# Goods lift with sorting lanes for crate depots

## Who needs it and why
We wash and hire out reusable crates, and build the equipment for our own depots. Staff now carry full crates to lines at four heights. We need a vertical goods lift with one roller infeed and four powered roller lanes.

## Goals
- 50 installations a year
- 180 crates an hour, even if all go to the top lane
- Lifting speed about 1 m/s
- Each lane stores at least four 600 mm crates

## Loads
- 50 kg on the lift; at most 85 kg per metre on lanes and infeed
- Crates 350 to 600 mm long and 300 to 400 mm wide; 600 x 400 crates also arrive crosswise
- Two shifts a day

## Site
- Existing lines carry crates at 870 (also the infeed), 1,670, 2,520 and 3,370 mm above the floor, ±10 mm
- Floor level within 5 mm
- Space: 6.3 m along the flow, 1.25 m deep, 5.4 m under the roof beams
- The aisle side of the lift stays open, for clearing jams
- Step between lift and lane at most 5 mm
- Dry, dusty hall, 5 to 35 °C; no oil near washed crates
- 400 V three-phase, 2.1 kW

## Delivery
- Our lorry takes pieces up to 3.8 m and 950 kg in all

## Safety
- Goods only, inside the depot's fence
- The load stays up when power fails
- The raised lift can be secured mechanically for work on the hoist

## Cost
- €19,000 per installation in parts and shop time, without dedicated tooling

## Making
We have a general machine and welding shop, and regular suppliers of castings, mouldings, extrusions, sheet work, gears, electronics and coatings.

## Design

## One mast, behind the crates

Crates pass straight through from infeed to lanes. The open aisle side and the 1.25 m depth decide where the structure can stand.

| Choice | Option | At the brief's limits | Result |
|---|---|---|---|
| Layout | Two masts, deck between | 250 + 60 + 630 + 60 + 250 = 1,250 mm before any feet; blocks the aisle | out |
| | Endless lift with several platforms | Exceeds 180 an hour, but needs more platforms and drive parts | out on cost |
| | One mast, overhung deck | 1,092 mm deep over everything | chosen |
| Mast | Rolled 240 channels | 2 x 4.42 m x 33 kg/m = 290 kg; the total becomes about 1,010 kg | too heavy |
| | Aluminium extrusion | Needs its own die | out on cost |
| | Folded 4 mm sheet | About 110 kg | chosen |
| Hoist | Roller chain | Needs oil above washed crates | out |
| | Strap on a drum | Lift per turn changes as it winds | out |
| | Toothed belt loop | Dry, 400 mm a turn | chosen |

The mast is two facing channels, 532 mm wide and 250 mm deep overall. It splits at three joints, so a long section weighs about 17 kg and one person can carry it. The four upper sections are identical. That leaves 900 mm of travel above the top lane, more than the lift needs, but saves another section type.

## What an overhung 50 kg does

I estimate the carriage at 38 kg and the deck at 28 kg, so 116 kg moves. The worst crate is 300 mm wide and lies against the front rail, 597 mm ahead of the belt.

- **Guide wheels:** the moment is 490 N x 0.597 m + 275 N x 0.435 m = 412 N m. Wheel rows 400 mm apart make that 1,030 N, or 515 N on each of two wheels.
- **Arms:** two 50 x 5 mm tubes stand 274 mm apart. A 350 mm crate leaving the deck puts 1.7 times its weight on one arm, giving about 560 N m at the carriage face. With 7,245 mm³ that is 77 MPa.
- **Tilt along the flow:** just before it reaches a lane's first roller, that crate's centre is 341 mm off the middle, which makes 167 N m. The mast's front edges are soft sideways, so four rollers run on its webs beside the back wall. They are 264 mm apart, and each loaded one takes 630 N. Their 0.5 mm play moves the deck's end by 0.9 mm.

Eight polyurethane wheels run dry inside the flanges. Eccentric pins set their play and that of the side rollers.

## Hoist and brake

| Axis | Needed | Available |
|---|---|---|
| Lift | 116 kg x 9.81 = 1,140 N; 1,254 N when accelerating at 1 m/s² | 1,440 N rated, 2,600 N peak |
| Holding | 1,140 N x 0.0637 m = 73 N m | 25 N m brake x 9.35 = 234 N m |
| Deck rollers | 25 N at 5 % resistance, 25 N to accelerate at 0.5 m/s² | 2.2 N m / 0.025 m = 88 N |
| Lane or infeed zone | 136 kg at 5 % = 67 N; 135 N when accelerating at 0.5 m/s² | 88 N rated, 184 N peak |

The 1.5 kW gearmotor turns at 1,400 / 9.35 = 150 rpm, which gives 0.998 m/s. A 2.2 kW motor alone would exceed the supply limit. The motor sits beside the head, which keeps the top free for the lifting eye.

The hollow-shaft gearmotor carries one end of the drive shaft, and a 35 mm flange bearing the other. The shaft steps 35, 65, 60, 55, 35 mm, so the pulley slides over the neck and stops at a shoulder. The lower pulley's axle hangs in forks. If the belt slackens, the axle drops and moves a flag off a safety sensor.

Two buffers end each direction of travel. At the bottom, with the motor cut off, 58 J from the moving load, about 35 J from the motor's rotor and 1,140 N x 0.035 m make 133 J for two buffers of 90 J each.

## Ten short conveyors

Rails stand 624 mm apart, so a crosswise 600 mm crate has 12 mm each side. Rollers at 84 mm pitch keep at least four under a 350 mm crate. Each conveyor zone has one 24 V motor roller in its middle, and round belts pass the drive outward. This avoids a separate gearmotor per zone. Its cost is that one broken belt stops every roller beyond it.

The deck is 900 mm long. Each lane has two zones of 1,596 mm, each with room for two 600 mm crates and their stopping distance.

## Rack and infeed

Two welded ladders carry all four lanes. The far lane ends overhang by 1,218 mm, which stresses the rails to about 90 MPa with crates against one side. If only those ends are full, the rack would tip without its floor anchors. It has no diagonals, so its sway must be tested.

The infeed stands on one pair of legs with 1,206 mm of overhang. A leg sees about 565 N m, or 57 MPa, and the pull on one anchor is 565 / 0.14 = 4.0 kN. A second pair would relieve the anchors but add two feet to level.

## Pieces for fifty sets

Fifty a year pays for no dies or moulds. Sheet shapes need only standard bends, and turned pieces start from stock bar.

| Pieces | Material | Process |
|---|---|---|
| Mast, sleeves, feet, tie, rails, posts | S235, 2.5 to 6 mm | laser, fold, powder coat |
| Back panels | S235, 3 mm | laser, powder coat |
| Head cheeks | S235, 12 mm | laser; one milled for the motor spigot, one tapped |
| Cross bars, beam, saddles, packers | S235 flat bar | saw, drill, tap |
| Carriage | S235 plate and tube | laser, fold, saw, mill, weld, powder coat |
| Drive shaft, lower axle | C45 | turn, mill, grind |
| Wheel and roller pins | C45 | turn; slot or cross-drill |
| Lower pulley | aluminium 6061-T6 | turn |
| Head cover, shims | DC01, 1.5 mm | laser; cover folded |

Gearmotor, belt, toothed pulley, bearings, wheels, conveyor rollers, buffers and sensors are bought.

## Cables

The control cabinet stands apart. The lift's cables plug into the base; those of the infeed and lanes run to the cabinet directly. Fixed cables run up the mast's back wall. One travelling cable reaches the carriage in a loop whose two runs are 146 mm apart, a nominal 73 mm radius. It may bend more tightly as it moves, so the first lift must show whether it hangs freely.

## Putting it up and working on it

1. Bolt up the base, then the mast sections with their sleeves.
2. Lower the carriage in from the top. It is 548 mm high, so above the 4,500 mm mast it leaves about 350 mm for tackle under the beams.
3. Close the mast with the assembled head, then fit and tension the belt.
4. Strap the deck to the arms, then set up infeed and rack.

For work on the hoist, a 20 mm bar goes through both mast webs under the carriage. Each end takes 570 N at 57 mm from the web, or 41 MPa.

## Check against the brief

- **50 kg payload:** met in static strength, 77 MPa in the arms against 235 MPa; to be proved by a load test. The fatigue of the arms' welds over two shifts a day isn't shown and must be worked out before release.
- **85 kg/m on lanes and infeed:** met in static strength, 90 MPa in the rails and 57 MPa in the infeed's legs against the same limit; roller drive to be tested. The belts next to a motor roller must each pull about 135 x 9 / 19 x 25 / 21.5 = 74 N; a sum must first show that 5 mm cord can.
- **About 1 m/s:** met, 0.998 m/s.
- **180 an hour:** to be tested. Two 4.5 s trips and 5.7 s of transfers suggest 240. The lanes and infeed must stand still during the trip up; the trip down and one transfer leave them about 7 s, and a crate crosses a zone in 1.596 / 0.3 = 5.3 s.
- **Four crates per lane:** room for them; the stopping sequence is to be tested.
- **Crate sizes:** met, including crosswise.
- **Line heights:** met at the lift and the lanes' posts; roller tops are 1 mm below nominal. The sag of the lanes' far ends when full has still to be calculated. The infeed's far end is to be tested: when full it sags by an estimated 7 to 9 mm, mostly because its legs bend. With the 1 mm that is up to 10 mm, the whole tolerance, so it needs stiffer legs or a second pair.
- **Floor within 5 mm:** met. The rack adjusts 8 mm each way and the mast 6.5 mm up. The infeed only jacks upward, so it sets the height.
- **5 mm step:** to be tested; I expect about 3 mm at the deck's ends.
- **Space:** met, 5.71 x 1.09 x 4.81 m.
- **Open aisle side:** met at the deck; only the low feet reach under it.
- **Dry, dusty hall, no oil, two shifts:** belt and tracks run dry; wheel life on coated tracks is to be tested. The gearbox does hold oil, about 0.1 m behind the crates' path, and needs a drip tray, which isn't in the model yet. Gearmotor and motor rollers are IP55; the makers must confirm 5 to 35 °C for the bought parts.
- **400 V, 2.1 kW:** motors total 1.85 kW at their shafts; input with losses is to be measured. At about 80 % efficiency, all of them at full load would draw 1.85 / 0.8 = 2.3 kW, too much. The controls must therefore hold the lanes and infeed still while the hoist lifts, an interlock that their sequence still lacks. That leaves 1.5 / 0.8 = 1.9 kW, plus brake and electronics.
- **Delivery:** length met, longest piece 3.4 m; estimated mass 825 kg without the cabinet. That leaves 125 kg for cabinet, belt catch, drip tray and stiffer infeed legs, whose masses are still to be established.
- **Power failure:** met by the brake.
- **Broken belt:** missed. There is no second belt or fall catch, so a broken belt drops the deck. The fence is essential. Staff still go inside it to clear jams, so before release the carriage must get a catch that grips the mast when the belt breaks. Its trigger, its grip and the force that it puts into the mast have still to be worked out, and the model below doesn't have it. Drop tests with 50 kg, at a mast joint and between joints, must show that it holds on the folded sheet.
- **Mechanical securing:** met, at two heights.
- **€19,000:** not costed; suppliers' prices and shop hours must be added up before release. The folded mast, repeated sections and one motor per zone serve it; apart from welding jigs, no dedicated tooling is used.

design.py (build123d, millimetres) builds the pieces and their assembly, and ends with product, the parts list, where each made piece names the folder of its shop programs. Part 1 of 4:

FILE: design.py
"""Single-column roller lift with one infeed and four lanes.

X runs along the flow, Y into the mast, Z up; the origin is on the floor under the middle of the mast's front.
"""
import math

from build123d import *


CLEAR = {2.5: 2.9, 3: 3.4, 4: 4.5, 5: 5.5, 6: 6.6, 8: 9, 10: 11, 12: 13.5}  # clearance holes, ISO 273 medium
BEND_R = {1.5: 2, 2: 2, 2.5: 2.5, 3: 3, 4: 4, 6: 8}  # inside radius by sheet thickness
SIDES = (-1, 1)

# Mast
MAST_X, MAST_D, MAST_T = 266, 250, 4
MAST_Y = MAST_D / 2
OPENING_X = 182
REAR_OPENING_X = 196
MAST_JOINTS = (80, 500, 1730, 3115, 4500)
STUB_L, LOWER_L, UPPER_L = (b - a for a, b in zip(MAST_JOINTS[:3], MAST_JOINTS[1:]))
SECTION_Z = [(a + b) / 2 for a, b in zip(MAST_JOINTS, MAST_JOINTS[1:])]
SLEEVE_L, SLEEVE_FRONT = 275, 80
SLEEVE_REAR, SLEEVE_PLAY, TRACK_SCREW_Z = MAST_X - REAR_OPENING_X, 0.8, 20  # the play is all at the rear
SPLICE_Y, SPLICE_Z = (75, 175), (30, 80)  # bolts, the heights from a joint
BACK_X, BACK_T = 216, 3
BACK_Y = MAST_D + BACK_T
BACK_SPANS = ((175, 1729), (1731, 3114), (3116, 4399))
BACK_SCREW_X, BACK_SCREW_STEPS = 205, (-460, -230, 0, 230, 460)
BACK_SCREW_Z = [SECTION_Z[0]] + [z + step for z in SECTION_Z[1:] for step in BACK_SCREW_STEPS]
RUNG_Z = (276, 552, 828, 1104, 1380, 1680, 1808, 2084, 2360, 2496, 2772, 3048, 3304, 3580, 3856, 4132, 4385)
RUNG_X, RUNG_L, RUNG_W, RUNG_H, RUNG_T, RUNG_FOOT, RUNG_SCREW = -102, 184, 20, 26, 4, 22, 84
LOCK_D, LOCK_L, LOCK_HOLE, LOCK_Y, LOCK_PARK = 20, 574, 21, 105, (272, 185)  # service bar, parked (y, z) in the heels
LOCK_CLIP_X, LOCK_WIRE, LOCK_CLIP_HOLE = 274.5, 4, 4.5  # DIN 11024

# Base
TIE_X, TIE_T, TIE_BOTTOM, TIE_TOP = 250, 6, 62, 170
TIE_FLOOR = TIE_BOTTOM + TIE_T
TIE_BOLT_X, TIE_BOLT_Z = 225, (100, 125)  # under the wheels, with the buffers fully compressed
SHIM_T, TIE_SHIM = 1.5, (40, 70)
FOOT_T, FOOT_TOE, FOOT_HEEL, FOOT_KNEE = 6, -650, 315, -15
FOOT_BOTTOM, FOOT_TOP, FOOT_TIP, FOOT_FLANGE = 55, 290, 140, 48
FOOT_BOLT_Z = (180, 260)
PAD_Y, PAD_W, PAD_H, PAD_REACH, PAD_SOLE = (-612, 282), 60, 130, 62, 130
PAD_BOLT_Z, ANCHOR_D = (76, 108), 14  # for M12 floor anchors

# Head
HEAD_BOTTOM, HEAD_TOP, CHEEK_T, COVER_T = 4400, 4733, 12, 1.5
HEAD_X = MAST_X + CHEEK_T
SHAFT_Z, SHAFT_D, SHAFT_ENDS = 4605, 35, (-376, 262)
BODY_D, SEAT_D, NECK_D, SHOULDER_R = 65, 60, 55, 1.2  # the shaft left of the pulley, under it and right of it
HUB_D, HUB_END, HOLLOW_SET_BACK, INSERT_END = 90, -48, 8, 44.4
HUB_FACE = 29
SHAFT_PLAY = 2  # between the last shoulder and the flange bearing, whose set screw locates the shaft
SHOULDERS = (-HEAD_X - HOLLOW_SET_BACK, HUB_END, HUB_FACE, MAST_X - INSERT_END - SHAFT_PLAY)
KEY_L, GEAR_KEY, PULLEY_KEY = 63, (-335, SHAFT_D, 10, 8, 5), (-9, SEAT_D, 18, 11, 7)  # x, shaft, width, height, depth; DIN 6885 A
BEARING_SQUARE, BEARING_FLANGE, BEARING_SET, BEARING_WASHER = 92, 16, 39, 2.5  # UCF207
BAR_W, BAR_H, BAR_Z, BAR_SCREW_Y = 50, 20, 4532, (15, 35)
BEAM_W, BEAM_H, BEAM_SCREW = 60, 25, 18
COVER_SCREW_X, COVER_TOP_SCREW_X = 40, 200
SIGN_W, SIGN_Z = 100, (75, 4416)

# Gearmotor, along its output shaft from the flange's face
FLANGE_D, FLANGE_T, FLANGE_PCD, SPIGOT_D, SPIGOT_L = 200, 12, 165, 130, 3.5  # IEC FF165
SPIGOT_SEAT = SPIGOT_D + 0.15  # milled in the cheek
CASE_Z, CASE_W, CASE_LOW, CASE_HIGH = (58, 152), 160, -98, 160
CASE_STEP, CASE_LUG, CASE_EYE, CASE_RIBS = (132, 98), 14, (146, 76), (76, 97, 118)
MOTOR_RISE, MOTOR_D, MOTOR_END, COWL_END = 110, 146, 335, 505
COUNTER_AT, GEAR_R = (35.7, 75), (62, 21, 38, 12)  # countershaft and pitch radii
BOX_X, BOX_Z = (-128, -62), (190, 290)  # terminal box
GLAND_X, GLAND_L, ENCODER_D, ENCODER_OUTLET = -103, 20, 58, 35

# Belt and lower pulley
BELT_W, BELT_T, BELT_PITCH, PULLEY_TEETH, PULLEY_D = 50, 2, 10, 40, 125.5  # AT10
TOOTH_TIP, TOOTH_H, TOOTH_FLANK = 5, 2.5, 25  # AT10
BELT_Y = MAST_Y - PULLEY_D / 2 - BELT_T
IDLER_Z, IDLER_W, IDLER_TREAD, IDLER_RIM = 165, 64, 54, 134
IDLER_BEARING = (20, 47, 14, 28.6)  # 6204: bore, outside, width, inner ring
IDLER_GRIP = 0.015  # M7 seat
CLIP_D, CLIP_T, CLIP_GROOVE = 49.5, 1.75, 1.85  # DIN 472 47
IDLER_BORE, IDLER_ENDS, IDLER_FLAT, IDLER_FLAT_X, TENSION_HOLE = 41, (-78, 95), 7, 50, 10.5
IDLER_DROP, SLACK_THREAD, SLACK_T, SLACK_W, SLACK_Y, SLACK_Z = 25, 10, 3, 33, (-12, 25), (-18, 60)
LUG_X, LUG_T, LUG_W, LUG_H, LUG_FOOT, LUG_SCREW, TENSION_X = 34, 6, 84, 135, 52, 28, 67
IDLER_PLAY = 1  # at each lug, so that the axle is free to drop in its forks
SPACER_D, SPACER_WALL, SPACER_L = 26, 2.5, LUG_X - IDLER_BEARING[2] - IDLER_PLAY

# Conveyors
LEVELS = (910, 1710, 2560, 3410)  # tops of the rails
DECK_Z = LEVELS[1]
FRONT_Y, REAR_Y = -687, -63  # inner faces of the rails
WIDTH, MIDDLE_Y = REAR_Y - FRONT_Y, (FRONT_Y + REAR_Y) / 2
RAIL_H, RAIL_FLANGE, RAIL_T, LANE_RAIL_T = 112, 30, 3, 2.5
PITCH, AXLE_DROP, ROLLER_D, ROLLER_WALL = 84, 66, 50, 1.5
LANE_X, ZONE_ROLLERS = -2070, 19
ZONE_L = ZONE_ROLLERS * PITCH
ZONE_X = [s * ZONE_L / 2 for s in SIDES]
DECK_L, DECK_ROLLERS = 900, 11
INFEED_X, INFEED_L, INFEED_ROLLERS = 1256, 1572, 19
WINDOW_DROP = 24
POST_STEP, LEG_H = 5 * PITCH, 867
POST_X, LEG_X = [LANE_X + x + POST_STEP for x in ZONE_X], INFEED_X - POST_STEP
POST_W, POST_T, POST_HOLE = 72, 4, 14
POST_D, LEG_D, POST_LIFT, ACCESS_HOLE = 40, 29, 10, 16
FRONT_POST_HOLES, REAR_POST_HOLES, SHOE_BOLT_Z = (715, 1560, 2415, 3270), (1015, 1745, 1870, 2600, 2725), (32, 145)
STAY_W, STAY_H, STAY_WALL, STAY_R, STAY_L = 50, 30, 3, 5, WIDTH + 2 * LANE_RAIL_T + SHIM_T
STAY_DROP = RAIL_H + STAY_H / 2
PACKER_W, PACKER_T, PACKER_DROPS, VENT_D = 80, 8, (36, 148), 6
POST_SCREWS = [(x, drop) for x in (-20, 20) for drop in (50, 96)]
RAIL_SHIM = (64, 70)
POST_OUT = LANE_RAIL_T + PACKER_T + POST_D
SHOE_W, SHOE_L, SHOE_H, SHOE_T, SHOE_SET, SHOE_ANCHOR, SHOE_WASHER = 50, 55, 172, 4, 8, 36, 2
SOLE_W, SOLE_L, SOLE_T, SOLE_ANCHOR = 160, 60, 12, 60  # for two M12 resin anchors
JACKS, JACK_L = [(s * 68, s * 19) for s in SIDES], 20

# Bought rollers, along their axles from the front rail
AXLE_D, AXLE_THREAD, RACE_D = 12, 16, 15
CAP_GAP, CAP_L, HEAD_L, DECK_HEAD_L = 6, 20, 40, 70
CORD_D, GROOVE_D, GROOVE_W, GROOVES = 5, 38, 6, (12, 28)
STUB_END, STUB_FLATS = 14, 10  # the motor roller's M12 x 1 cable end

# Carriage, as it stands at the second lane
PLATE_T, CARRIAGE_X = 6, 202
FACE_REAR = BELT_Y - PLATE_T
FACE_Y, FACE_LIP, FACE_Z = FACE_REAR - PLATE_T, 8, (1418, 1772)
FACE_WINDOW = (-66, 1545, 76, 110)  # x, z, width, height
WHEEL_D, WHEEL_W, WHEEL_HUB, WHEEL_BORE, WHEEL_PLAY = 80, 30, 36, 20, 0.02
WHEEL_Y = [MAST_Y + s * (MAST_Y - MAST_T - WHEEL_PLAY - WHEEL_D / 2) for s in SIDES]
WHEEL_Z, ECCENTRIC, STUD_L, STUD_HOLE, PIN_WASHER = (1400, 1800), 1, 26, 12.4, 2.5
TRACK_PLAY, WHEEL_JOURNAL = 1, WHEEL_HUB - 0.3
# The deck's overhang presses the upper front and lower rear wheels on; the other two stand clear of the folded track
WHEEL_SEATS = [(y - s * TRACK_PLAY * (s == k), z) for s, y in zip(SIDES, WHEEL_Y) for k, z in zip(SIDES, WHEEL_Z)]
SIDE_D, SIDE_W, SIDE_BORE, SIDE_POST, SIDE_Z = 50, 24, 15, 34, (1466, 1731)
PIN_FIT, PIN_HEAD_D, PIN_HEAD_L, PIN_SLOT, SIDE_POST_D, SIDE_JOURNAL = 0.02, 26, 4, 2, 22, SIDE_W - 0.3
WHEEL_PIN, REAR_PIN = (WHEEL_BORE, WHEEL_JOURNAL, PIN_HEAD_D, 0.5), (SIDE_BORE, SIDE_JOURNAL, SIDE_POST_D, 0.2)  # bore, journal, head, lead-in
TOMMY_D = 6
SIDE_X = OPENING_X - WHEEL_PLAY - SIDE_D / 2
SIDE_ROLLERS = [(x, z) for x in (-SIDE_X, SIDE_X - TRACK_PLAY) for z in SIDE_Z]
ROLLER_BAR_X, ROLLER_BAR_Y, ROLLER_BAR_W, ROLLER_BAR_L = 225, WHEEL_Y[1] + 10, 60, 304  # on the rear edge of each side plate
REAR_ROLLER_X, REAR_ROLLER_SPAN, REAR_ROLLER_PLAY = MAST_X - MAST_T - WHEEL_PLAY - SIDE_D / 2, 264, 0.5
# Four more side rollers run on the mast's webs next to the back wall, where it is stiff, and keep the deck level under a load off its middle
REAR_ROLLERS = [(x, (sum(WHEEL_Z) + s * REAR_ROLLER_SPAN) / 2) for x in (-REAR_ROLLER_X, REAR_ROLLER_X - REAR_ROLLER_PLAY) for s in SIDES]
ARM_X, ARM_D, ARM_WALL, ARM_ENDS = 137, 50, 5, (-690, 148)
SADDLE_L, SADDLE_W, SADDLE_T, SADDLE_SCREW, SADDLE_IN = 120, 25, 12, 22, 16
STRAP_T, STRAP_SCREW, STRAP_SET, STRAP_NIP = 4, 46, 3, 0.5
ARM_Z = DECK_Z - RAIL_H - SADDLE_T - ARM_D / 2
WEB_Y, WEB_H = 136, 100
VANE_X, VANE_W, VANE_Z = 72, 76, (1480, 1860)
HANGER_W, HANGER_T, HANGER_CHANNEL = 110, PLATE_T + BELT_T, BELT_W + 1
CLAMP_W, CLAMP_L, CLAMP_T, CLAMP_Z, CLAMP_SCREW = 100, 200, 15, 1808, 42
CLAMP_ROWS = (-75, -25, 25, 75)  # the lowest also passes the carriage's face
BUFFER_X, BUFFER_Y, BUFFER_D, BUFFER_H, BUFFER_POST_D, BUFFER_POST_L, BUFFER_STUD = 100, 26, 50, 50, 25, 100, 23
TRAVEL = (TIE_FLOOR + BUFFER_POST_L + BUFFER_H - FACE_Z[0], BAR_Z - BAR_H / 2 - BUFFER_POST_L - BUFFER_H - FACE_Z[1])

# Sensors, electrics and cable ways
LEVEL_SENSOR_Y, LEVEL_SENSOR_STEP, LEVEL_SENSOR_L, LEVEL_SENSOR_GAP = 110, 20, 76, 2.5
FLAG_DROP, FLAG_W, FLAG_L, FLAG_T, FLAG_SCREW_Y, FLAG_SCREW = 40, 60, 46, 3, 143, 12
FLAG_TAIL, FLAG_SET = 98, 5  # down to its screws; setting each way
FLAG_RISE, FLAG_CRANK = 22, 50  # its face stands off the mast's web; down to its crank
LEVEL_SENSOR_X = MAST_T - MAST_X + FLAG_RISE + LEVEL_SENSOR_GAP
LIMIT_Y, LIMIT_W, LIMIT_L, LIMIT_SCREW = 176, 40, 56, 14
LIMITS = [(85, 215, 0), (85, 4290, 0)]  # x, z, turn: slack belt and upper overtravel
LIMITS += [(58, 640, 180)]  # lower overtravel: it trips 40 under the lowest level and 360 above the buffers
BRACKET_T, BRACKET_FOOT, BRACKET_SCREW = 4, 32, 22
BRACKET_HOLES = [(x + LIMIT_W / 2 + BRACKET_SCREW, z + s * LIMIT_SCREW) for x, z, _ in LIMITS for s in SIDES]
EYE_X, EYE_W, EYE_T, EYE_SCREW = 378, 44, 13.5, 17
STOP_EYE_X, GAP_EYE_IN = -8.5 * PITCH, 14  # from the middle of a zone; from a conveyor's end at the deck
INFEED_EYE_X = 140 - INFEED_L / 2  # the infeed's stop eye: a full load comes to rest between it and the gap eye
CARD_W, CARD_H, CARD_T, CARD_SCREW, CARD_PORTS, PORT_L = 70, 60, 24, 22, (-20, 16), 8
CARD_AT, INFEED_CARD_Z = (46, 1466), 700
BOARD_L, BOARD_W, BOARD_T, BOARD_Z, PILLAR_L = 184, 56, 1.6, 1662, 8
BOARD_HOLES = [(x, 22) for x in (-86, 86)] + [(x, -8) for x in (-86, -7, 44, 86)]
BOARD_PLUGS = {"J1": -62, "J2": 62, "J3": -34, "J4": -18, "J5": 6, "J6": 24}
HOOD_X, HOOD_FOOT, HOOD_H, HOOD_W, HOOD_SCREW = 98, 20, 32, 72, 110
LOOP_X, CLEAT_W, CLEAT_H, CLEAT_L, CLEAT_SCREW = -108, 36, 24, 30, 11  # the travelling cable and its cleats
LOOP_MOVING_Z, LOOP_FIXED_Z, LOOP_BEND_Z = 1452, RUNG_Z[8], 815
LOOP_Y = (FACE_REAR + CLEAT_H / 2, MAST_D - RUNG_H - CLEAT_H / 2)
LOOP_R = (LOOP_Y[1] - LOOP_Y[0]) / 2
LOOP_L = LOOP_FIXED_Z + LOOP_MOVING_Z - 2 * LOOP_BEND_Z + math.pi * LOOP_R
CONDUIT_OUT, CONDUIT_Y, CONDUIT_Z, CONDUIT_L, CONDUIT_BLOCK, CONDUIT_SCREW = 30, 208, 4290, 165, 45, 22
GROMMET_HOLE, GROMMETS = 38, ((-144, 4000), (171, 3795))
SIGNAL_X = GROMMETS[1][0]
SIGNAL_MOUNT_Z = (4100, 3650, 3200, 2750, 2300, 1850, 1400, 950, 480)
OUTER_MOUNTS = ((-170, 4360, -45), (0, 4180, -40), (145, 3960, -20))  # x, z, turn
FACE_MOUNT, MOUNT_H, MOUNT_DROP = (-52, 1630), 5, 95
DECK_MOUNTS = [(s * x, DECK_Z - drop) for s in SIDES for x, drop in ((190, WINDOW_DROP), (55, MOUNT_DROP))]
INFEED_MOUNTS = [(x, LEVELS[0] - MOUNT_DROP) for x in (1120, 975, 715)]
ZONE_MOUNT_X, GAP_MOUNT_X, POST_MOUNT_DROPS, LIMIT_MOUNT_Z = (-520, -165, 190), 650, (620, 240), 400
SOCKET_Z, POWER_SOCKET_X, SIGNAL_SOCKET_X = 120, (GROMMETS[0][0], -60), (52, 135, SIGNAL_X, 90)
POWER_NECK, SIGNAL_NECK, NECK_L, COUPLING_L = 25, 20, 14, 12  # M25 x 1.5 and M20 x 1.5
SOCKET_REACH, SOCKET_RISE = RUNG_H + 5, 24
EARTH_X, EARTH_RING_T, EARTH_WASHER = 0, 1, 0.7

# Loads: length, width, height, and where each lies (x, y, level)
RED_CRATE, GREEN_CRATE, BLUE_CRATE, CARTON = (600, 370, 182), (555, 330, 165), (360, 300, 190), (365, 275, 350)
RED_AT = ((-3125, -385, 2), (-2190, -390, 2), (1910, -400, 0))
GREEN_AT = ((-25, -470, 1), (-2830, -460, 1), (-2222, -460, 1), (-1555, -470, 1))
BLUE_AT = ((-1917, -370, 3), (802, -378, 0))
CARTON_AT = ((-2110, -365, 0), (-1708, -365, 0), (-1298, -365, 0), (1312, -362, 0))
CRATE_FLOOR, JAR_D, JAR_H, JAR_PITCH, JARS = 5, 72, 110, 78, (6, 3)
DISCHARGE, TAKE_OVER, INDEX = 780, 475, 80  # how far the deck, the lane that it feeds and the other conveyors move their loads

X, Y, Z = Vector(1, 0, 0), Vector(0, 1, 0), Vector(0, 0, 1)
FROM_BASE = (Align.CENTER, Align.CENTER, Align.MIN)


# ---------------------------------------------------------------- features

def facing(point, way):
    """A place whose z axis points along way."""
    return Plane(point, x_dir=Y if abs(way.X) > 0.5 else X, z_dir=way).location


def row(count, pitch=PITCH):
    return [(k - (count - 1) / 2) * pitch for k in range(count)]


def ring(radius, start, count=4):
    turns = [math.radians(start + 360 * k / count) for k in range(count)]
    return [(radius * math.cos(a), radius * math.sin(a)) for a in turns]


def outline(points):
    """A polygon, counter-clockwise whichever way the points run."""
    area = sum(a[0] * b[1] - a[1] * b[0] for a, b in zip(points, [*points[1:], points[0]]))
    with BuildSketch() as sketch:
        Polygon(*(points if area > 0 else points[::-1]), align=None)
    return sketch.sketch


def folded(points, t):
    """Section of a sheet with square bends: points run along one face, with the metal on their left."""
    face = [Vector(p) for p in points]
    lefts = [Z.cross(b - a).normalized() for a, b in zip(face, face[1:])]
    shifts = [lefts[0], *(a + b for a, b in zip(lefts, lefts[1:])), lefts[-1]]
    back = [p + shift * t for p, shift in zip(face, shifts)]
    with BuildSketch() as sketch:
        add(outline([(p.X, p.Y) for p in face + back[::-1]]))
        for k in range(1, len(face) - 1):
            outer, inner = (face[k], back[k]) if lefts[k - 1].cross(lefts[k]).Z > 0 else (back[k], face[k])
            fillet(sketch.vertices().sort_by_distance(inner)[0], BEND_R[t])
            fillet(sketch.vertices().sort_by_distance(outer)[0], BEND_R[t] + t)
    return sketch.sketch


def turned(profile, at=(0, 0), mode=Mode.ADD):
    """Revolves a (radius, z) profile about an upright axis."""
    revolve(Pos(*at) * (Plane.XZ * outline(profile)), Axis((*at, 0), Z), mode=mode)


def holes(points, way, d, depth):
    """Plain holes from their mouths along way."""
    if points:
        with Locations(*[facing(p, way) for p in points]):
            Cylinder(d / 2, depth, align=FROM_BASE, mode=Mode.SUBTRACT)


def tap_drill(d):
    """Pitch and core drill of a metric coarse thread."""
    return {2.5: (0.45, 2.05), 3: (0.5, 2.5), 4: (0.7, 3.3), 5: (0.8, 4.2), 6: (1, 5), 8: (1.25, 6.8), 10: (1.5, 8.5), 12: (1.75, 10.2), 20: (2.5, 17.5)}[d]


def tapped(points, way, d, depth):
    """Blind threads, drilled three pitches deeper."""
    pitch, core = tap_drill(d)
    holes(points, way, d, depth)
    holes(points, way, core, depth + 3 * pitch)


def block(xs, ys, zs, mode=Mode.ADD):
    with Locations((min(xs), min(ys), min(zs))):
        Box(abs(xs[1] - xs[0]), abs(ys[1] - ys[0]), abs(zs[1] - zs[0]), align=Align.MIN, mode=mode)


def about(size, middle=0):
    return middle - size / 2, middle + size / 2


# ---------------------------------------------------------------- mast and base

def mast_channel():
    """Section of the right-hand channel, from the outer front corner of its web."""
    return folded([(OPENING_X - MAST_X, 0), (0, 0), (0, MAST_D), (REAR_OPENING_X - MAST_X, MAST_D)], MAST_T)


def mast_section(length, web_taps, lock_holes=()):
    """Turned end for end it is the left-hand one, which uses web_taps (y, height above its middle)."""
    with BuildPart() as part:
        extrude(mast_channel(), length / 2, both=True)
        holes([(0, y, s * (length / 2 - z)) for y in SPLICE_Y for z in SPLICE_Z for s in SIDES], -X, CLEAR[10], MAST_T)
        holes([(BACK_SCREW_X - MAST_X, MAST_D, z) for z in BACK_SCREW_STEPS], -Y, 4, MAST_T)
        holes([(BACK_SCREW_X - MAST_X, 0, s * (length / 2 - TRACK_SCREW_Z)) for s in SIDES], Y, 6, MAST_D)
        holes([(0, y, -z) for y, z in web_taps], -X, 4, MAST_T)
        holes(lock_holes, -X, LOCK_HOLE, MAST_T)
    return part.part


def flag_taps(level, middle):
    return [(FLAG_SCREW_Y, level - FLAG_DROP - FLAG_TAIL + s * FLAG_SCREW - middle) for s in SIDES]


def make_lower_section():
    return mast_section(LOWER_L, flag_taps(LEVELS[0], SECTION_Z[1]) + flag_taps(LEVELS[1], SECTION_Z[1]))


def make_upper_section():
    conduit = [(CONDUIT_Y + s * CONDUIT_SCREW, CONDUIT_Z + CONDUIT_BLOCK / 2 - SECTION_Z[3]) for s in SIDES]
    return mast_section(UPPER_L, flag_taps(LEVELS[2], SECTION_Z[2]) + flag_taps(LEVELS[3], SECTION_Z[3]) + conduit, [(0, LOCK_Y, 0)])


def make_right_stub():
    bottom = MAST_JOINTS[0]
    with BuildPart() as part:
        extrude(mast_channel(), STUB_L)
        holes([(0, y, STUB_L - z) for y in SPLICE_Y for z in SPLICE_Z], -X, CLEAR[10], MAST_T)
        holes([(0, y, z - bottom) for y in SPLICE_Y for z in FOOT_BOLT_Z], -X, CLEAR[12], MAST_T)
        holes([(TIE_BOLT_X - MAST_X, 0, z - bottom) for z in TIE_BOLT_Z], Y, CLEAR[10], MAST_D)
        holes([(BACK_SCREW_X - MAST_X, MAST_D, STUB_L / 2)], -Y, 4, MAST_T)
        holes([(BACK_SCREW_X - MAST_X, 0, STUB_L - TRACK_SCREW_Z)], Y, 6, MAST_D)
    return part.part


def make_left_stub():
    with BuildPart() as part:
        mirror(make_right_stub(), Plane.YZ)
    return part.part


def make_splice_sleeve():
    """Screws draw the flanges of both sections against its legs, so that the wheels' tracks meet flush."""
    front, rear = -MAST_T, MAST_D + MAST_T + SLEEVE_PLAY
    with BuildPart() as part:
        extrude(folded([(-SLEEVE_FRONT, front), (MAST_T, front), (MAST_T, rear), (-SLEEVE_REAR, rear)], MAST_T), SLEEVE_L / 2, both=True)
        holes([(0, y, s * z) for y in SPLICE_Y for z in SPLICE_Z for s in SIDES], X, CLEAR[10], MAST_T)
        holes([(BACK_SCREW_X - MAST_X, front, s * TRACK_SCREW_Z) for s in SIDES], Y, CLEAR[6], rear - front)
    return part.part


def back_panel(bottom, top):
    def within(points):
        return [(x, 0, z - bottom) for x, z in points if bottom < z < top]

    with BuildPart() as part:
        block(about(2 * BACK_X), (0, BACK_T), (0, top - bottom))
        fillet(part.edges().filter_by(Axis.Y), 3)
        with BuildSketch(Plane.XZ):
            with Locations(*[(s * MAST_X, z - bottom) for s in SIDES for z in MAST_JOINTS[1:4]]):
                RectangleRounded(2 * SLEEVE_REAR + 2, SLEEVE_L + 4, 2)  # room for the sleeves
        extrude(amount=-BACK_T, mode=Mode.SUBTRACT)
        holes(within((s * BACK_SCREW_X, z) for s in SIDES for z in BACK_SCREW_Z), Y, CLEAR[4], BACK_T)
        holes(within((RUNG_X + s * RUNG_SCREW, z) for s in SIDES for z in RUNG_Z), Y, CLEAR[4], BACK_T)
        holes(within(BRACKET_HOLES), Y, CLEAR[4], BACK_T)
        holes(within(GROMMETS), Y, GROMMET_HOLE, BACK_T)
    return part.part


def make_lower_back_panel():
    return back_panel(*BACK_SPANS[0])


def make_middle_back_panel():
    return back_panel(*BACK_SPANS[1])


def make_upper_back_panel():
    return back_panel(*BACK_SPANS[2])


def make_rung():
    """A bridge on the back wall that cables are tied or cleated to."""
    end, leg, top = RUNG_L / 2, RUNG_L / 2 - RUNG_FOOT - RUNG_T, RUNG_T - RUNG_H
    with BuildPart() as part:
        extrude(folded([(end, 0), (leg, 0), (leg, top), (-leg, top), (-leg, 0), (-end, 0)], RUNG_T), RUNG_W / 2, both=True)
        holes([(s * RUNG_SCREW, 0, 0) for s in SIDES], -Y, 4, RUNG_T)
        holes([(LOOP_X - RUNG_X + s * CLEAT_SCREW, -RUNG_H, 0) for s in SIDES], Y, 4, RUNG_T)
        with BuildSketch(Plane.XZ):
            with Locations(*[(x - RUNG_X + s * 5.5, 0) for x in POWER_SOCKET_X for s in SIDES]):
                SlotOverall(10, 4, rotation=90)  # for cable ties
        extrude(amount=RUNG_H, mode=Mode.SUBTRACT)
    return part.part


def make_base_tie():
    """It is wider inside than the stubs, which bear on its rear wall."""
    wall, height = MAST_Y + TIE_T, TIE_TOP - TIE_BOTTOM
    with BuildPart() as part:
        extrude(Plane.YZ * folded([(-wall - SHIM_T, height), (-wall - SHIM_T, 0), (wall, 0), (wall, height)], TIE_T), TIE_X, both=True)
        holes([(s * TIE_BOLT_X, wall, z - TIE_BOTTOM) for s in SIDES for z in TIE_BOLT_Z], -Y, CLEAR[10], 2 * wall + SHIM_T)
        for xs, neck in ((POWER_SOCKET_X, POWER_NECK), (SIGNAL_SOCKET_X, SIGNAL_NECK)):
            holes([(x, wall, SOCKET_Z - TIE_BOTTOM) for x in xs], -Y, neck + 0.5, TIE_T)
        holes([(s * TENSION_X, 0, 0) for s in SIDES], Z, CLEAR[10], TIE_T)
        holes([(s * TENSION_X, y, 0) for s in SIDES for y in about(2 * LUG_SCREW)], Z, 6, TIE_T)
        holes([(EARTH_X, wall, SOCKET_Z - TIE_BOTTOM)], -Y, 6, TIE_T)
        holes([(s * BUFFER_X, BUFFER_Y - MAST_Y, 0) for s in SIDES], Z, CLEAR[8], TIE_T)
    return part.part


def make_tie_shim():
    # Fills the play in front of a stub, and is picked from 1, 1.5 or 2 to suit
    with BuildPart() as part:
        with BuildSketch():
            RectangleRounded(*TIE_SHIM, 3)
        extrude(amount=SHIM_T)
        holes([(0, z, 0) for z in about(TIE_BOLT_Z[1] - TIE_BOLT_Z[0])], Z, CLEAR[10], SHIM_T)
    return part.part


def make_right_foot():
    """A tapered web with its sloping edge folded inward."""
    knee, tip = Vector(0, FOOT_KNEE, FOOT_TOP), Vector(0, FOOT_TOE, FOOT_TIP)
    rise = BEND_R[FOOT_T] + 2 * FOOT_T
    with BuildPart() as part:
        web = outline([(FOOT_TOE, FOOT_BOTTOM), (FOOT_HEEL, FOOT_BOTTOM), (FOOT_HEEL, FOOT_TIP), (MAST_D, FOOT_TOP), (FOOT_KNEE, FOOT_TOP), (FOOT_TOE, FOOT_TIP)])
        extrude(Plane.YZ * web, FOOT_T)
        lip = folded([(FOOT_T, 0), (FOOT_T, rise), (FOOT_T - FOOT_FLANGE, rise)], FOOT_T)
        extrude(Plane(knee, x_dir=X, z_dir=tip - knee) * lip, (tip - knee).length)
        holes([(0, y, z) for y in SPLICE_Y for z in FOOT_BOLT_Z], X, CLEAR[12], FOOT_T)
        holes([(0, y, z) for y in PAD_Y for z in PAD_BOLT_Z], X, CLEAR[10], FOOT_T)
        holes([(0, *LOCK_PARK)], X, LOCK_HOLE, FOOT_T)
    return part.part


def make_left_foot():
    with BuildPart() as part:
        mirror(make_right_foot(), Plane.YZ)
    return part.part


def make_floor_pad():
    """An angle, slotted for levelling, on a sole that is notched for two anchors."""
    neck, anchor = BEND_R[FOOT_T] + 2 * FOOT_T, PAD_REACH - 21
    with BuildPart() as part:
        extrude(Plane.XZ * folded([(0, PAD_H), (0, 0), (PAD_REACH, 0)], FOOT_T), PAD_W / 2, both=True)
        with BuildSketch():
            with Locations(((neck + PAD_REACH) / 2, 0)):
                RectangleRounded(PAD_REACH - neck, PAD_SOLE, 4)
            with Locations(*[(anchor, y) for y in about(PAD_SOLE)]):
                SlotOverall(50, ANCHOR_D, rotation=90, mode=Mode.SUBTRACT)
        extrude(amount=FOOT_T)
        with BuildSketch(Plane.YZ):
            with Locations((0, sum(PAD_BOLT_Z) / 2 - 5)):
                SlotOverall(66, CLEAR[10], rotation=90)
        extrude(amount=FOOT_T, mode=Mode.SUBTRACT)
    return part.part


def make_locking_bar():
    # For work on belt or drive it goes through both webs of the mast, and the carriage is set down on it
    with BuildPart() as part:
        Cylinder(LOCK_D / 2, LOCK_L, rotation=(0, 90, 0))
        holes([(s * LOCK_CLIP_X, 0, LOCK_D / 2) for s in SIDES], -Z, LOCK_CLIP_HOLE, LOCK_D)
    return part.part


def make_spring_clip():
    """Its straight leg passes through the bar, and its bow lies round it."""
    bow, eye, rise = (LOCK_D + LOCK_WIRE) / 2, 5, 36
    x, z = bow * math.cos(math.radians(45)), bow * math.sin(math.radians(45))
    with BuildPart() as part:
        with BuildLine(Plane.XZ) as path:
            Line((0, -22), (0, rise))
            ThreePointArc((0, rise), (eye, rise + eye), (2 * eye, rise))
            Spline((2 * eye, rise), (x, z), tangents=((0, -1), (1, -1)))
            ThreePointArc((x, z), (bow, 0), (x, -z))
            TangentArc((x, -z), (x, -z - 10), tangent=(-1, -1))
        with BuildSketch(Plane.XY.offset(-22)):
            Circle(LOCK_WIRE / 2)
        sweep(path=path.wire())
    return part.part


def make_buffer_post():
    with BuildPart() as part:
        Cylinder(BUFFER_POST_D / 2, BUFFER_POST_L, align=FROM_BASE)
        tapped([(0, 0, 0)], Z, 8, 20)
        tapped([(0, 0, BUFFER_POST_L)], -Z, 8, BUFFER_STUD + 3)
    return part.part


def make_buffer():
    with BuildPart() as part:
        turned([(0, -BUFFER_STUD), (4, -BUFFER_STUD), (4, 0), (BUFFER_D / 2, 0), (BUFFER_D / 2, BUFFER_H), (0, BUFFER_H)])
        fillet(part.edges().sort_by(Axis.Z)[-1], 4)
    return part.part


def make_warning_sign():
    with BuildPart() as part:
        extrude(outline([(-SIGN_W / 2, 0), (SIGN_W / 2, 0), (0, SIGN_W * math.sin(math.radians(60)))]), 0.5)
        fillet(part.edges().filter_by(Axis.Z), 3)
    return part.part


# ---------------------------------------------------------------- belt and lower pulley

def make_hoist_belt():
    # Its two ends meet in the carriage's clamp; the teeth are left out
    with BuildPart() as part:
        with BuildSketch(Plane.YZ):
            SlotCenterToCenter(SHAFT_Z - IDLER_Z, PULLEY_D + 2 * BELT_T, rotation=90)
            SlotCenterToCenter(SHAFT_Z - IDLER_Z, PULLEY_D, rotation=90, mode=Mode.SUBTRACT)
        extrude(amount=BELT_W / 2, both=True)
    return part.part


def make_idler_pulley():
    seat, width = (IDLER_BEARING[1] - IDLER_GRIP) / 2, IDLER_BEARING[2]
    face, edge, rim, tread = IDLER_W / 2, IDLER_TREAD / 2, IDLER_RIM / 2, PULLEY_D / 2
    with BuildPart() as part:
        turned([(IDLER_BORE / 2, -face), (rim, -face), (rim, -edge), (tread, -edge), (tread, edge), (rim, edge), (rim, face), (seat, face),
                (seat, width + CLIP_GROOVE), (CLIP_D / 2, width + CLIP_GROOVE), (CLIP_D / 2, width), (seat, width), (seat, -width), (IDLER_BORE / 2, -width)])
        ends = part.edges().filter_by(GeomType.CIRCLE).group_by(Axis.Z)
        chamfer([*ends[-1], ends[0].sort_by(SortBy.RADIUS)[-1]], 1)
    return part.part


def make_circlip():
    with BuildPart() as part:
        with BuildSketch():
            Circle(CLIP_D / 2)
            Circle(IDLER_BORE / 2, mode=Mode.SUBTRACT)
            with Locations((CLIP_D / 2, 0)):
                Rectangle(CLIP_D / 2, 12, mode=Mode.SUBTRACT)
        extrude(amount=CLIP_T)
    return part.part


def make_idler_axle():
    with BuildPart() as part:
        with BuildSketch(Plane.YZ.offset(IDLER_ENDS[0])):
            Circle(IDLER_BEARING[0] / 2)
        extrude(amount=IDLER_ENDS[1] - IDLER_ENDS[0])
        chamfer(part.edges().filter_by(GeomType.CIRCLE), 1)
        for s, end in zip(SIDES, IDLER_ENDS):
            block((s * IDLER_FLAT_X, end), about(30), (IDLER_FLAT, 20), Mode.SUBTRACT)
        holes([(s * TENSION_X, 0, IDLER_FLAT) for s in SIDES], -Z, TENSION_HOLE, 20)
        tapped([(IDLER_ENDS[1], 0, 0)], -X, 6, SLACK_THREAD)
    return part.part


def make_slack_flag():
    # The lower pulley hangs in the belt: if that slackens or parts, the axle drops in its forks and takes this flag off its sensor
    low, high = SLACK_Z
    with BuildPart() as part:
        extrude(Pos(0, 0, low) * folded([(SLACK_T, SLACK_Y[0]), (SLACK_T, SLACK_Y[1]), (SLACK_T - SLACK_W, SLACK_Y[1])], SLACK_T), high - low)
        with BuildSketch(Plane.YZ):
            SlotCenterToCenter(16, CLEAR[6], rotation=90)
        extrude(amount=SLACK_T, mode=Mode.SUBTRACT)
    return part.part


def make_idler_spacer():
    with BuildPart() as part:
        with BuildSketch():
            Circle(SPACER_D / 2)
            Circle(SPACER_D / 2 - SPACER_WALL, mode=Mode.SUBTRACT)
        extrude(amount=SPACER_L)
    return part.part


def make_idler_lug():
    """Guides the axle in an upright fork."""
    with BuildPart() as part:
        extrude(Plane.XZ * folded([(0, LUG_H), (0, 0), (LUG_FOOT, 0)], LUG_T), LUG_W / 2, both=True)
        with BuildSketch(Plane.YZ):
            with Locations((0, LUG_H)):
                SlotCenterToCenter(2 * (TIE_FLOOR + LUG_H - IDLER_Z + IDLER_DROP), IDLER_BEARING[0] + 0.4, rotation=90)
        extrude(amount=LUG_T, mode=Mode.SUBTRACT)
        holes([(TENSION_X - LUG_X, 0, 0)], Z, CLEAR[10], LUG_T)
        holes([(TENSION_X - LUG_X, y, 0) for y in about(2 * LUG_SCREW)], Z, CLEAR[6], LUG_T)
    return part.part


# ---------------------------------------------------------------- head

BEARING_BOLTS = ring(BEARING_SQUARE / math.sqrt(2), 0)
FLANGE_BOLTS = ring(FLANGE_PCD / 2, 45)
CHEEK_SCREWS = [(s * (MAST_Y - y), BAR_Z - SHAFT_Z) for s in SIDES for y in BAR_SCREW_Y] + [(s * BEAM_SCREW, HEAD_TOP - BEAM_H / 2 - SHAFT_Z) for s in SIDES]


def cheek(drive):
    """About the shaft's axis: one centres the gearmotor, which carries that end of the shaft; the other takes the only other bearing."""
    with BuildPart() as part:
        block(about(CHEEK_T), about(MAST_D), (HEAD_BOTTOM - SHAFT_Z, HEAD_TOP - SHAFT_Z))
        fillet(part.edges().filter_by(Axis.X), 5)
        x = -CHEEK_T / 2
        holes([(x, y - MAST_Y, MAST_JOINTS[-1] - z - SHAFT_Z) for y in SPLICE_Y for z in SPLICE_Z], X, CLEAR[10], CHEEK_T)
        holes([(x, *p) for p in CHEEK_SCREWS], X, CLEAR[8], CHEEK_T)
        if drive:
            holes([(x, *p) for p in FLANGE_BOLTS], X, CLEAR[10], CHEEK_T)
            holes([(x, 0, 0)], X, SPIGOT_SEAT, CHEEK_T)  # for the spigot of IEC FF165
        else:
            holes([(x, *p) for p in BEARING_BOLTS], X, 12, CHEEK_T)
    return part.part


def make_drive_cheek():
    return cheek(True)


def make_plain_cheek():
    return cheek(False)


def make_cross_bar():
    with BuildPart() as part:
        Box(2 * MAST_X, BAR_W, BAR_H)
        for s in SIDES:
            tapped([(s * MAST_X, y - BAR_W / 2, 0) for y in BAR_SCREW_Y], -s * X, 8, 20)
        tapped([(s * COVER_SCREW_X, -BAR_W / 2, 0) for s in SIDES], Y, 6, 12)
        holes([(s * BUFFER_X, BUFFER_Y - BAR_W / 2, BAR_H / 2) for s in SIDES], -Z, CLEAR[8], BAR_H)
    return part.part


def make_head_beam():
    with BuildPart() as part:
        Box(2 * MAST_X, BEAM_W, BEAM_H)
        for s in SIDES:
            tapped([(s * MAST_X, y, 0) for y in about(2 * BEAM_SCREW)], -s * X, 8, 20)
        tapped([(s * COVER_TOP_SCREW_X, y, BEAM_H / 2) for s in SIDES for y in about(2 * BEAM_SCREW)], -Z, 6, 12)
        holes([(0, 0, BEAM_H / 2)], -Z, 20, BEAM_H)
    return part.part


def make_head_cover():
    """The front half; the rear half is the same piece, and the two meet on the beam."""
    drop = HEAD_BOTTOM - HEAD_TOP
    with BuildPart() as part:
        extrude(Plane.YZ * folded([(-0.5, COVER_T), (-MAST_Y - COVER_T, COVER_T), (-MAST_Y - COVER_T, drop)], COVER_T), HEAD_X, both=True)
        holes([(s * COVER_SCREW_X, -MAST_Y, BAR_Z - HEAD_TOP) for s in SIDES], -Y, CLEAR[6], COVER_T)
        holes([(s * COVER_TOP_SCREW_X, -BEAM_SCREW, 0) for s in SIDES], Z, CLEAR[6], COVER_T)
        holes([(0, 0, 0)], Z, 44, COVER_T)
    return part.part


def make_lifting_eye():
    with BuildPart() as part:
        turned([(0, -30), (10, -30), (10, 0), (20, 0), (20, 8), (12, 13), (0, 13)])
        with Locations((0, 0, 36.5)):
            Torus(28, 8, rotation=(90, 0, 0))
    return part.part


def make_drive_shaft():
    """The belt's 3.3 kN bend it with 22 MPa at the pulley, and tilt it 0.5 mrad in the gearmotor."""
    stations = (SHAFT_ENDS[0], *SHOULDERS, SHAFT_ENDS[1])
    steps = [(x, d / 2) for d, ends in zip((SHAFT_D, BODY_D, SEAT_D, NECK_D, SHAFT_D), zip(stations, stations[1:])) for x in ends]
    with BuildPart() as part:
        with BuildSketch() as sketch:
            add(outline([(stations[0], 0), *steps, (stations[-1], 0)]))
            for k in (1, 4, 6, 8):
                fillet(sketch.vertices().sort_by_distance((*steps[k], 0))[0], SHOULDER_R)
            for k in (0, 5, 7, 9):
                chamfer(sketch.vertices().sort_by_distance((*steps[k], 0))[0], 1)
        revolve(axis=Axis.X)
        for x, d, width, height, depth in (GEAR_KEY, PULLEY_KEY):
            with BuildSketch(Plane.XY.offset(d / 2 - depth)):
                with Locations((x, 0)):
                    SlotOverall(KEY_L, width)
            extrude(amount=height, mode=Mode.SUBTRACT)
    return part.part


def make_key(key):
    _, _, width, height, _ = key
    with BuildPart() as part:
        with BuildSketch():
            SlotOverall(KEY_L, width)
        extrude(amount=height)
    return part.part


def keyed_bore(key, zs):
    """Its first mouth is chamfered to clear the radius at the shaft's shoulder."""
    _, d, width, height, depth = key
    r = d / 2 + 0.02
    turned([(0, zs[0]), (r + 1.5, zs[0]), (r, zs[0] + 1.5), (r, zs[1]), (0, zs[1])], mode=Mode.SUBTRACT)
    block(about(width + 0.04), (0, d / 2 + height - depth + 0.3), zs, Mode.SUBTRACT)


def make_toothed_pulley():
    tip, edge = PULLEY_D / 2, IDLER_TREAD / 2
    with BuildPart() as part:
        with BuildSketch():
            Circle(tip)
            with PolarLocations(tip, PULLEY_TEETH, 180 / PULLEY_TEETH):
                add(outline([(-2.5, -2.6), (0.5, -4), (0.5, 4), (-2.5, 2.6)]), mode=Mode.SUBTRACT)
        extrude(amount=edge, both=True)
        turned([(0, edge), (tip + 3, edge), (tip + 3, HUB_FACE), (0, HUB_FACE)])
        turned([(0, -edge), (tip + 3, -edge), (tip + 3, -HUB_FACE), (HUB_D / 2, -HUB_FACE), (HUB_D / 2, HUB_END), (0, HUB_END)])
        keyed_bore(PULLEY_KEY, (HUB_END, HUB_FACE))
        holes([(0, 0, -BEARING_SET)], X, 8, HUB_D / 2)
    return part.part


def make_bearing_housing():
    with BuildPart() as part:
        with BuildSketch():
            RectangleRounded(117, 117, 12.5, rotation=45)
        extrude(amount=BEARING_FLANGE)
        turned([(0, BEARING_FLANGE), (48, BEARING_FLANGE), (44, 34), (0, 34)])
        holes([(0, 0, 0)], Z, 48.1, 34)
        turned([(0, 14.95), (29.05, 14.95), (29.05, 23.05), (0, 23.05)], mode=Mode.SUBTRACT)
        holes([(*p, 0) for p in BEARING_BOLTS], Z, 14, BEARING_FLANGE)
    return part.part


def make_bearing_insert():
    bore = SHAFT_D / 2 + 0.01
    with BuildPart() as part:
        turned([(bore, 1.5), (24, 1.5), (24, 15), (29, 15), (29, 23), (24, 23), (24, INSERT_END), (bore + 1.5, INSERT_END), (bore, INSERT_END - 1.5)])
        holes([(0, 0, BEARING_SET)], -X, 8, 24)
    return part.part


def make_gear_case():
    (z0, z1), spigot, recess = CASE_Z, SPIGOT_D / 2 - 0.01, HOLLOW_SET_BACK + 2
    with BuildPart() as part:
        turned([(0, recess), (50, recess), (56, -SPIGOT_L), (spigot - 0.8, -SPIGOT_L), (spigot, 0.8 - SPIGOT_L), (spigot, 0),
                (FLANGE_D / 2, 0), (FLANGE_D / 2, FLANGE_T), (68, FLANGE_T), (68, 34), (78, z0), (0, z0)])
        with BuildSketch(Plane.XY.offset(z0)):
            with Locations((0, (CASE_LOW + CASE_HIGH) / 2)):
                RectangleRounded(CASE_W, CASE_HIGH - CASE_LOW, 28)
        extrude(amount=z1 - z0)
        fillet(part.edges().group_by(Axis.Z)[-1], 5)
        for s in SIDES:
            block((s * CASE_LUG / 2, s * CASE_W), (CASE_STEP[0], CASE_HIGH), (z0, CASE_STEP[1]), Mode.SUBTRACT)
            for z in CASE_RIBS:
                block(about(4, s * CASE_W / 2), (CASE_LOW + 30, CASE_STEP[0] - 10), about(8, z))
        holes([(-CASE_LUG / 2, *CASE_EYE)], X, CASE_LUG, CASE_LUG)
        with BuildSketch(Plane.XY.offset(z0 + 10)):
            with Locations((0, (CASE_LOW + CASE_STEP[0]) / 2)):
                RectangleRounded(CASE_W - 10, CASE_STEP[0] - CASE_LOW - 10, 23)
        extrude(amount=z1 - z0 - 20, mode=Mode.SUBTRACT)
        turned([(0, z1), (33, z1), (31, z1 + 6), (0, z1 + 6)])
        holes([(0, 0, 0)], Z, 50.1, z1)
        holes([(*p, 0) for p in FLANGE_BOLTS], Z, CLEAR[10], FLANGE_T)
        holes([(*COUNTER_AT, z0 + 4)], Z, 17.1, z1 - z0 - 8)
        holes([(0, MOTOR_RISE, z1)], -Z, 26, 10)
    return part.part


def make_output_wheel():
    r, z0, z1 = GEAR_R[0] - 0.2, CASE_Z[0] + 10.1, CASE_Z[1] - 10.1
    with BuildPart() as part:
        turned([(0, HOLLOW_SET_BACK), (25, HOLLOW_SET_BACK), (25, z0), (30, z0), (30, 75), (r, 75), (r, 110), (30, 110), (30, z1), (25, z1), (25, z1 + 8), (0, z1 + 8)])
        keyed_bore(GEAR_KEY, (HOLLOW_SET_BACK, z1 + 8))
    return part.part


def make_countershaft():
    pinion, wheel, z0, z1 = GEAR_R[1] - 0.2, GEAR_R[2] - 0.2, CASE_Z[0] + 4.1, CASE_Z[1] - 4.1
    with BuildPart() as part:
        turned([(0, z0), (8.5, z0), (8.5, 73), (pinion, 73), (pinion, 116), (wheel, 116), (wheel, 136), (8.5, 136), (8.5, z1), (0, z1)])
    return part.part


def motor_octagon(size):
    with BuildSketch() as sketch:
        Rectangle(size, size)
        chamfer(sketch.vertices(), size / 5)
        fillet(sketch.vertices(), size / 8)
    return sketch.sketch


def make_motor_stator():
    z0 = CASE_Z[1]
    with BuildPart() as part:
        extrude(Pos(0, 0, z0 + 14) * motor_octagon(MOTOR_D - 4), MOTOR_END - z0 - 14)
        with BuildSketch(Plane.XY.offset(z0 + 28)):
            with PolarLocations(MOTOR_D / 2, 3, -90, 270):
                with GridLocations(1, 12, 1, 7):
                    Rectangle(20, 6)
        extrude(amount=MOTOR_END - z0 - 40, mode=Mode.SUBTRACT)
        turned([(0, z0), (50, z0), (68, z0 + 14), (0, z0 + 14)])
        block(BOX_X, about(90), BOX_Z)
        with Locations((GLAND_X, 0, BOX_Z[0] - GLAND_L)):
            Cylinder(12, GLAND_L, align=FROM_BASE)
        turned([(0, z0), (10.05, z0), (10.05, 180), (54, 180), (54, 198), (38, 198), (38, 302), (54, 302), (54, 320), (10.05, 320), (10.05, MOTOR_END), (0, MOTOR_END)], mode=Mode.SUBTRACT)
    return part.part


def make_motor_rotor():
    # Pinion, cage, brake disc and fan on one shaft
    pinion, disc = GEAR_R[3] - 0.2, MOTOR_END + 0.3
    with BuildPart() as part:
        turned([(0, 116), (pinion, 116), (pinion, 138), (10, 138), (10, 180.1), (14, 180.1), (14, 198), (37.6, 198), (37.6, 302), (14, 302), (14, 319.9), (10, 319.9),
                (10, disc), (48, disc), (48, disc + 8), (10, disc + 8), (10, 395), (60, 395), (60, 398), (10, 398), (10, 425), (5, 425), (5, 475), (0, 475)])
        with BuildSketch(Plane.XY.offset(398)):
            with PolarLocations(36, 7):
                Rectangle(44, 2)
        extrude(amount=22)
    return part.part


def make_motor_brake():
    with BuildPart() as part:
        turned([(52, 0), (62, 0), (62, 52), (14, 52), (14, 8.6), (52, 8.6)])
    return part.part

def make_motor_encoder():
    with BuildPart() as part:
        turned([(0, 0), (ENCODER_D / 2, 0), (ENCODER_D / 2, -55), (5.05, -55), (5.05, -25), (0, -25)])
        with Locations(facing((2 - ENCODER_D / 2, 0, -ENCODER_OUTLET), -X)):
            Cylinder(6, PORT_L + 2, align=FROM_BASE)
    return part.part


def make_fan_cowl():
    length = COWL_END - MOTOR_END
    with BuildPart() as part:
        for size, end, mode in ((MOTOR_D, length, Mode.ADD), (MOTOR_D - 6, length - 2, Mode.SUBTRACT)):
            loft([motor_octagon(size), Pos(0, 0, end - 22) * motor_octagon(size), Pos(0, 0, end) * motor_octagon(size - 24)], ruled=True, mode=mode)
        with BuildSketch(Plane.XY.offset(length)):
            with PolarLocations(43, 18):
                Rectangle(20, 7)
        extrude(amount=-2, mode=Mode.SUBTRACT)
        holes([(0, 0, length - 2 - ENCODER_OUTLET)], -X, 18, MOTOR_D)
    return part.part


# ---------------------------------------------------------------- carriage, about the height of its arms

def make_carriage_face():
    """A channel whose flanges meet the buffers."""
    def through(points, d):
        holes([(x, 0, z - ARM_Z) for x, z in points], Y, d, PLATE_T)

    low, high, lip = FACE_Z[0] - ARM_Z, FACE_Z[1] - ARM_Z, FACE_LIP - FACE_Y
    with BuildPart() as part:
        extrude(Plane.YZ * folded([(lip, low), (PLATE_T, low), (PLATE_T, high), (lip, high)], PLATE_T), CARRIAGE_X, both=True)
        through([(s * ARM_X, ARM_Z) for s in SIDES], ARM_D + 0.4)
        through([(x, z + ECCENTRIC) for x, z in SIDE_ROLLERS], STUD_HOLE)
        through([(x, CLAMP_Z + z) for x, z in CLAMP_SCREWS[:2]], CLEAR[8])
        through([(x, BOARD_Z + z) for x, z in BOARD_HOLES], 3)
        for x, z, step, d in ((0, BOARD_Z, HOOD_SCREW, 4), (*CARD_AT, CARD_SCREW, 3), (LOOP_X, LOOP_MOVING_Z, CLEAT_SCREW, 4)):
            through([(x + s * step, z) for s in SIDES], d)
        with BuildSketch(Plane.XZ):
            with Locations((FACE_WINDOW[0], FACE_WINDOW[1] - ARM_Z)):
                RectangleRounded(*FACE_WINDOW[2:], 15)
        extrude(amount=-PLATE_T, mode=Mode.SUBTRACT)
    return part.part


def make_carriage_side():
    studs = [(y, z + ECCENTRIC - ARM_Z) for y, z in WHEEL_SEATS]
    with BuildPart() as part:
        with BuildSketch(Plane.YZ):
            with Locations((MAST_Y, sum(WHEEL_Z) / 2 + ECCENTRIC - ARM_Z)):
                Rectangle(2 * (ROLLER_BAR_Y - MAST_Y), WHEEL_Z[1] - WHEEL_Z[0])
            with Locations(*studs):
                Circle(28)
                Circle(STUD_HOLE / 2, mode=Mode.SUBTRACT)
            with Locations(*[(LEVEL_SENSOR_Y, DECK_Z - FLAG_DROP + s * LEVEL_SENSOR_STEP - ARM_Z) for s in SIDES]):
                Circle(STUD_HOLE / 2, mode=Mode.SUBTRACT)
        extrude(amount=PLATE_T / 2, both=True)
    return part.part


def make_roller_bar():
    """Carries the two rear side rollers of one side; about the middle between their studs."""
    with BuildPart() as part:
        block(about(ROLLER_BAR_W, ROLLER_BAR_X - REAR_ROLLER_X), (0, PLATE_T), about(ROLLER_BAR_L))
        fillet(part.edges().filter_by(Axis.Y), 4)
        holes([(0, 0, z) for z in about(REAR_ROLLER_SPAN)], Y, STUD_HOLE, PLATE_T)
    return part.part


def make_carriage_web():
    """Holds the arms' rear ends, between the two runs of the belt."""
    with BuildPart() as part:
        block(about(2 * CARRIAGE_X), (0, PLATE_T), about(WEB_H))
        holes([(s * ARM_X, 0, 0) for s in SIDES], Y, ARM_D + 0.4, PLATE_T)
    return part.part


def make_limit_vane():
    with BuildPart() as part:
        block(about(VANE_W), (0, PLATE_T), [z - ARM_Z for z in VANE_Z])
        fillet(part.edges().filter_by(Axis.Y), 4)
    return part.part


CLAMP_SCREWS = [(s * CLAMP_SCREW, z) for z in CLAMP_ROWS for s in SIDES]


def make_belt_hanger():
    """Its channel guides the belt's ends and takes their back, so that the clamp seats on steel at both sides."""
    with BuildPart() as part:
        block(about(HANGER_W), about(CLAMP_L), (-HANGER_T, 0))
        block(about(HANGER_CHANNEL), about(CLAMP_L), (-BELT_T, 0), Mode.SUBTRACT)
        holes([(*p, 0) for p in CLAMP_SCREWS], -Z, CLEAR[8], HANGER_T)
    return part.part


def make_belt_clamp():
    # A catalogue plate, whose AT10 grooves take ten teeth of each belt end
    tip, root = TOOTH_TIP / 2, TOOTH_TIP / 2 + TOOTH_H * math.tan(math.radians(TOOTH_FLANK))
    groove = outline([(-root, 0), (-tip, -TOOTH_H), (tip, -TOOTH_H), (root, 0)])
    with BuildPart() as part:
        block(about(CLAMP_W), about(CLAMP_L), (-CLAMP_T, 0))
        with BuildSketch(Plane.YZ):
            with GridLocations(BELT_PITCH, 1, CLAMP_L // BELT_PITCH, 1):
                add(groove)
        extrude(amount=CLAMP_W / 2, both=True, mode=Mode.SUBTRACT)
        holes([(*p, 0) for p in CLAMP_SCREWS], -Z, CLEAR[8], CLAMP_T)
    return part.part


def make_arm():
    with BuildPart() as part:
        with BuildSketch():
            Circle(ARM_D / 2)
            Circle(ARM_D / 2 - ARM_WALL, mode=Mode.SUBTRACT)
        extrude(amount=ARM_ENDS[1] - ARM_ENDS[0])
    return part.part


def make_arm_plug():
    bore = ARM_D / 2 - ARM_WALL + 0.02
    with BuildPart() as part:
        turned([(0, -6), (ARM_D / 2 - 3, -6), (ARM_D / 2, -3), (ARM_D / 2, 0), (bore, 0), (bore, 15), (bore - 1, 16), (bore - 3, 16), (bore - 3, -2), (0, -2)])
    return part.part


def eccentric_stud():
    turned([(0, -STUD_L), (4.8, -STUD_L), (6, 1.2 - STUD_L), (6, 0), (0, 0)], at=(ECCENTRIC, 0))


def headed_pin(bore, journal, head_d, lead_in):
    """The stud is eccentric: turning it by its slot sets the wheel's play. The journal is shorter than the hub, which the nut clamps."""
    r, head, end = (bore - PIN_FIT) / 2, head_d / 2, journal + PIN_HEAD_L
    with BuildPart() as part:
        turned([(0, 0), (r - lead_in, 0), (r, lead_in), (r, journal), (head, journal), (head, end), (0, end)])
        eccentric_stud()
        block(about(20), about(PIN_SLOT), (-STUD_L, PIN_SLOT - STUD_L), Mode.SUBTRACT)
    return part.part


def make_wheel_pin():
    return headed_pin(*WHEEL_PIN)


def make_rear_pin():
    return headed_pin(*REAR_PIN)


def make_side_pin():
    """The stud is eccentric: a bar in the cross hole turns it, and sets the roller against the mast's edge."""
    r, end = (SIDE_BORE - PIN_FIT) / 2, SIDE_POST + SIDE_JOURNAL
    with BuildPart() as part:
        turned([(0, 0), (SIDE_POST_D / 2, 0), (SIDE_POST_D / 2, SIDE_POST), (r, SIDE_POST), (r, end - 0.5), (r - 0.5, end), (0, end)])
        eccentric_stud()
        holes([(-SIDE_POST_D / 2, 0, SIDE_POST / 2)], X, TOMMY_D, SIDE_POST_D)
        tapped([(0, 0, end)], -Z, 8, AXLE_THREAD)
    return part.part


def wheel_tyre(d, zs, race):
    z0, z1 = zs
    with BuildPart() as part:
        turned([(race + 0.05, z0), (d / 2 - 2, z0), (d / 2, z0 + 2), (d / 2, z1 - 2), (d / 2 - 2, z1), (race + 0.05, z1),
                (race + 0.05, z1 - 3.95), (race + 4.05, z1 - 3.95), (race + 4.05, z0 + 3.95), (race + 0.05, z0 + 3.95)])
    return part.part


def wheel_core(bore, length, zs, race):
    z0, z1 = zs
    with BuildPart() as part:
        turned([(bore / 2, 0), (race, 0), (race, z0 + 4), (race + 4, z0 + 4), (race + 4, z1 - 4), (race, z1 - 4), (race, length), (bore / 2, length)])
    return part.part


def make_guide_wheel():
    return wheel_tyre(WHEEL_D, (5, 5 + WHEEL_W), 14)


def make_guide_wheel_core():
    return wheel_core(WHEEL_BORE, WHEEL_HUB, (5, 5 + WHEEL_W), 14)


def make_side_roller():
    return wheel_tyre(SIDE_D, (1, SIDE_W - 1), 11)


def make_side_roller_core():
    return wheel_core(SIDE_BORE, SIDE_W, (1, SIDE_W - 1), 11)


def make_saddle():
    """Lies on an arm and carries a deck rail."""
    with BuildPart() as part:
        Box(SADDLE_L, SADDLE_W, SADDLE_T)
        holes([(s * x, 0, SADDLE_T / 2) for s in SIDES for x in (SADDLE_SCREW, STRAP_SCREW)], -Z, 8, SADDLE_T)
    return part.part
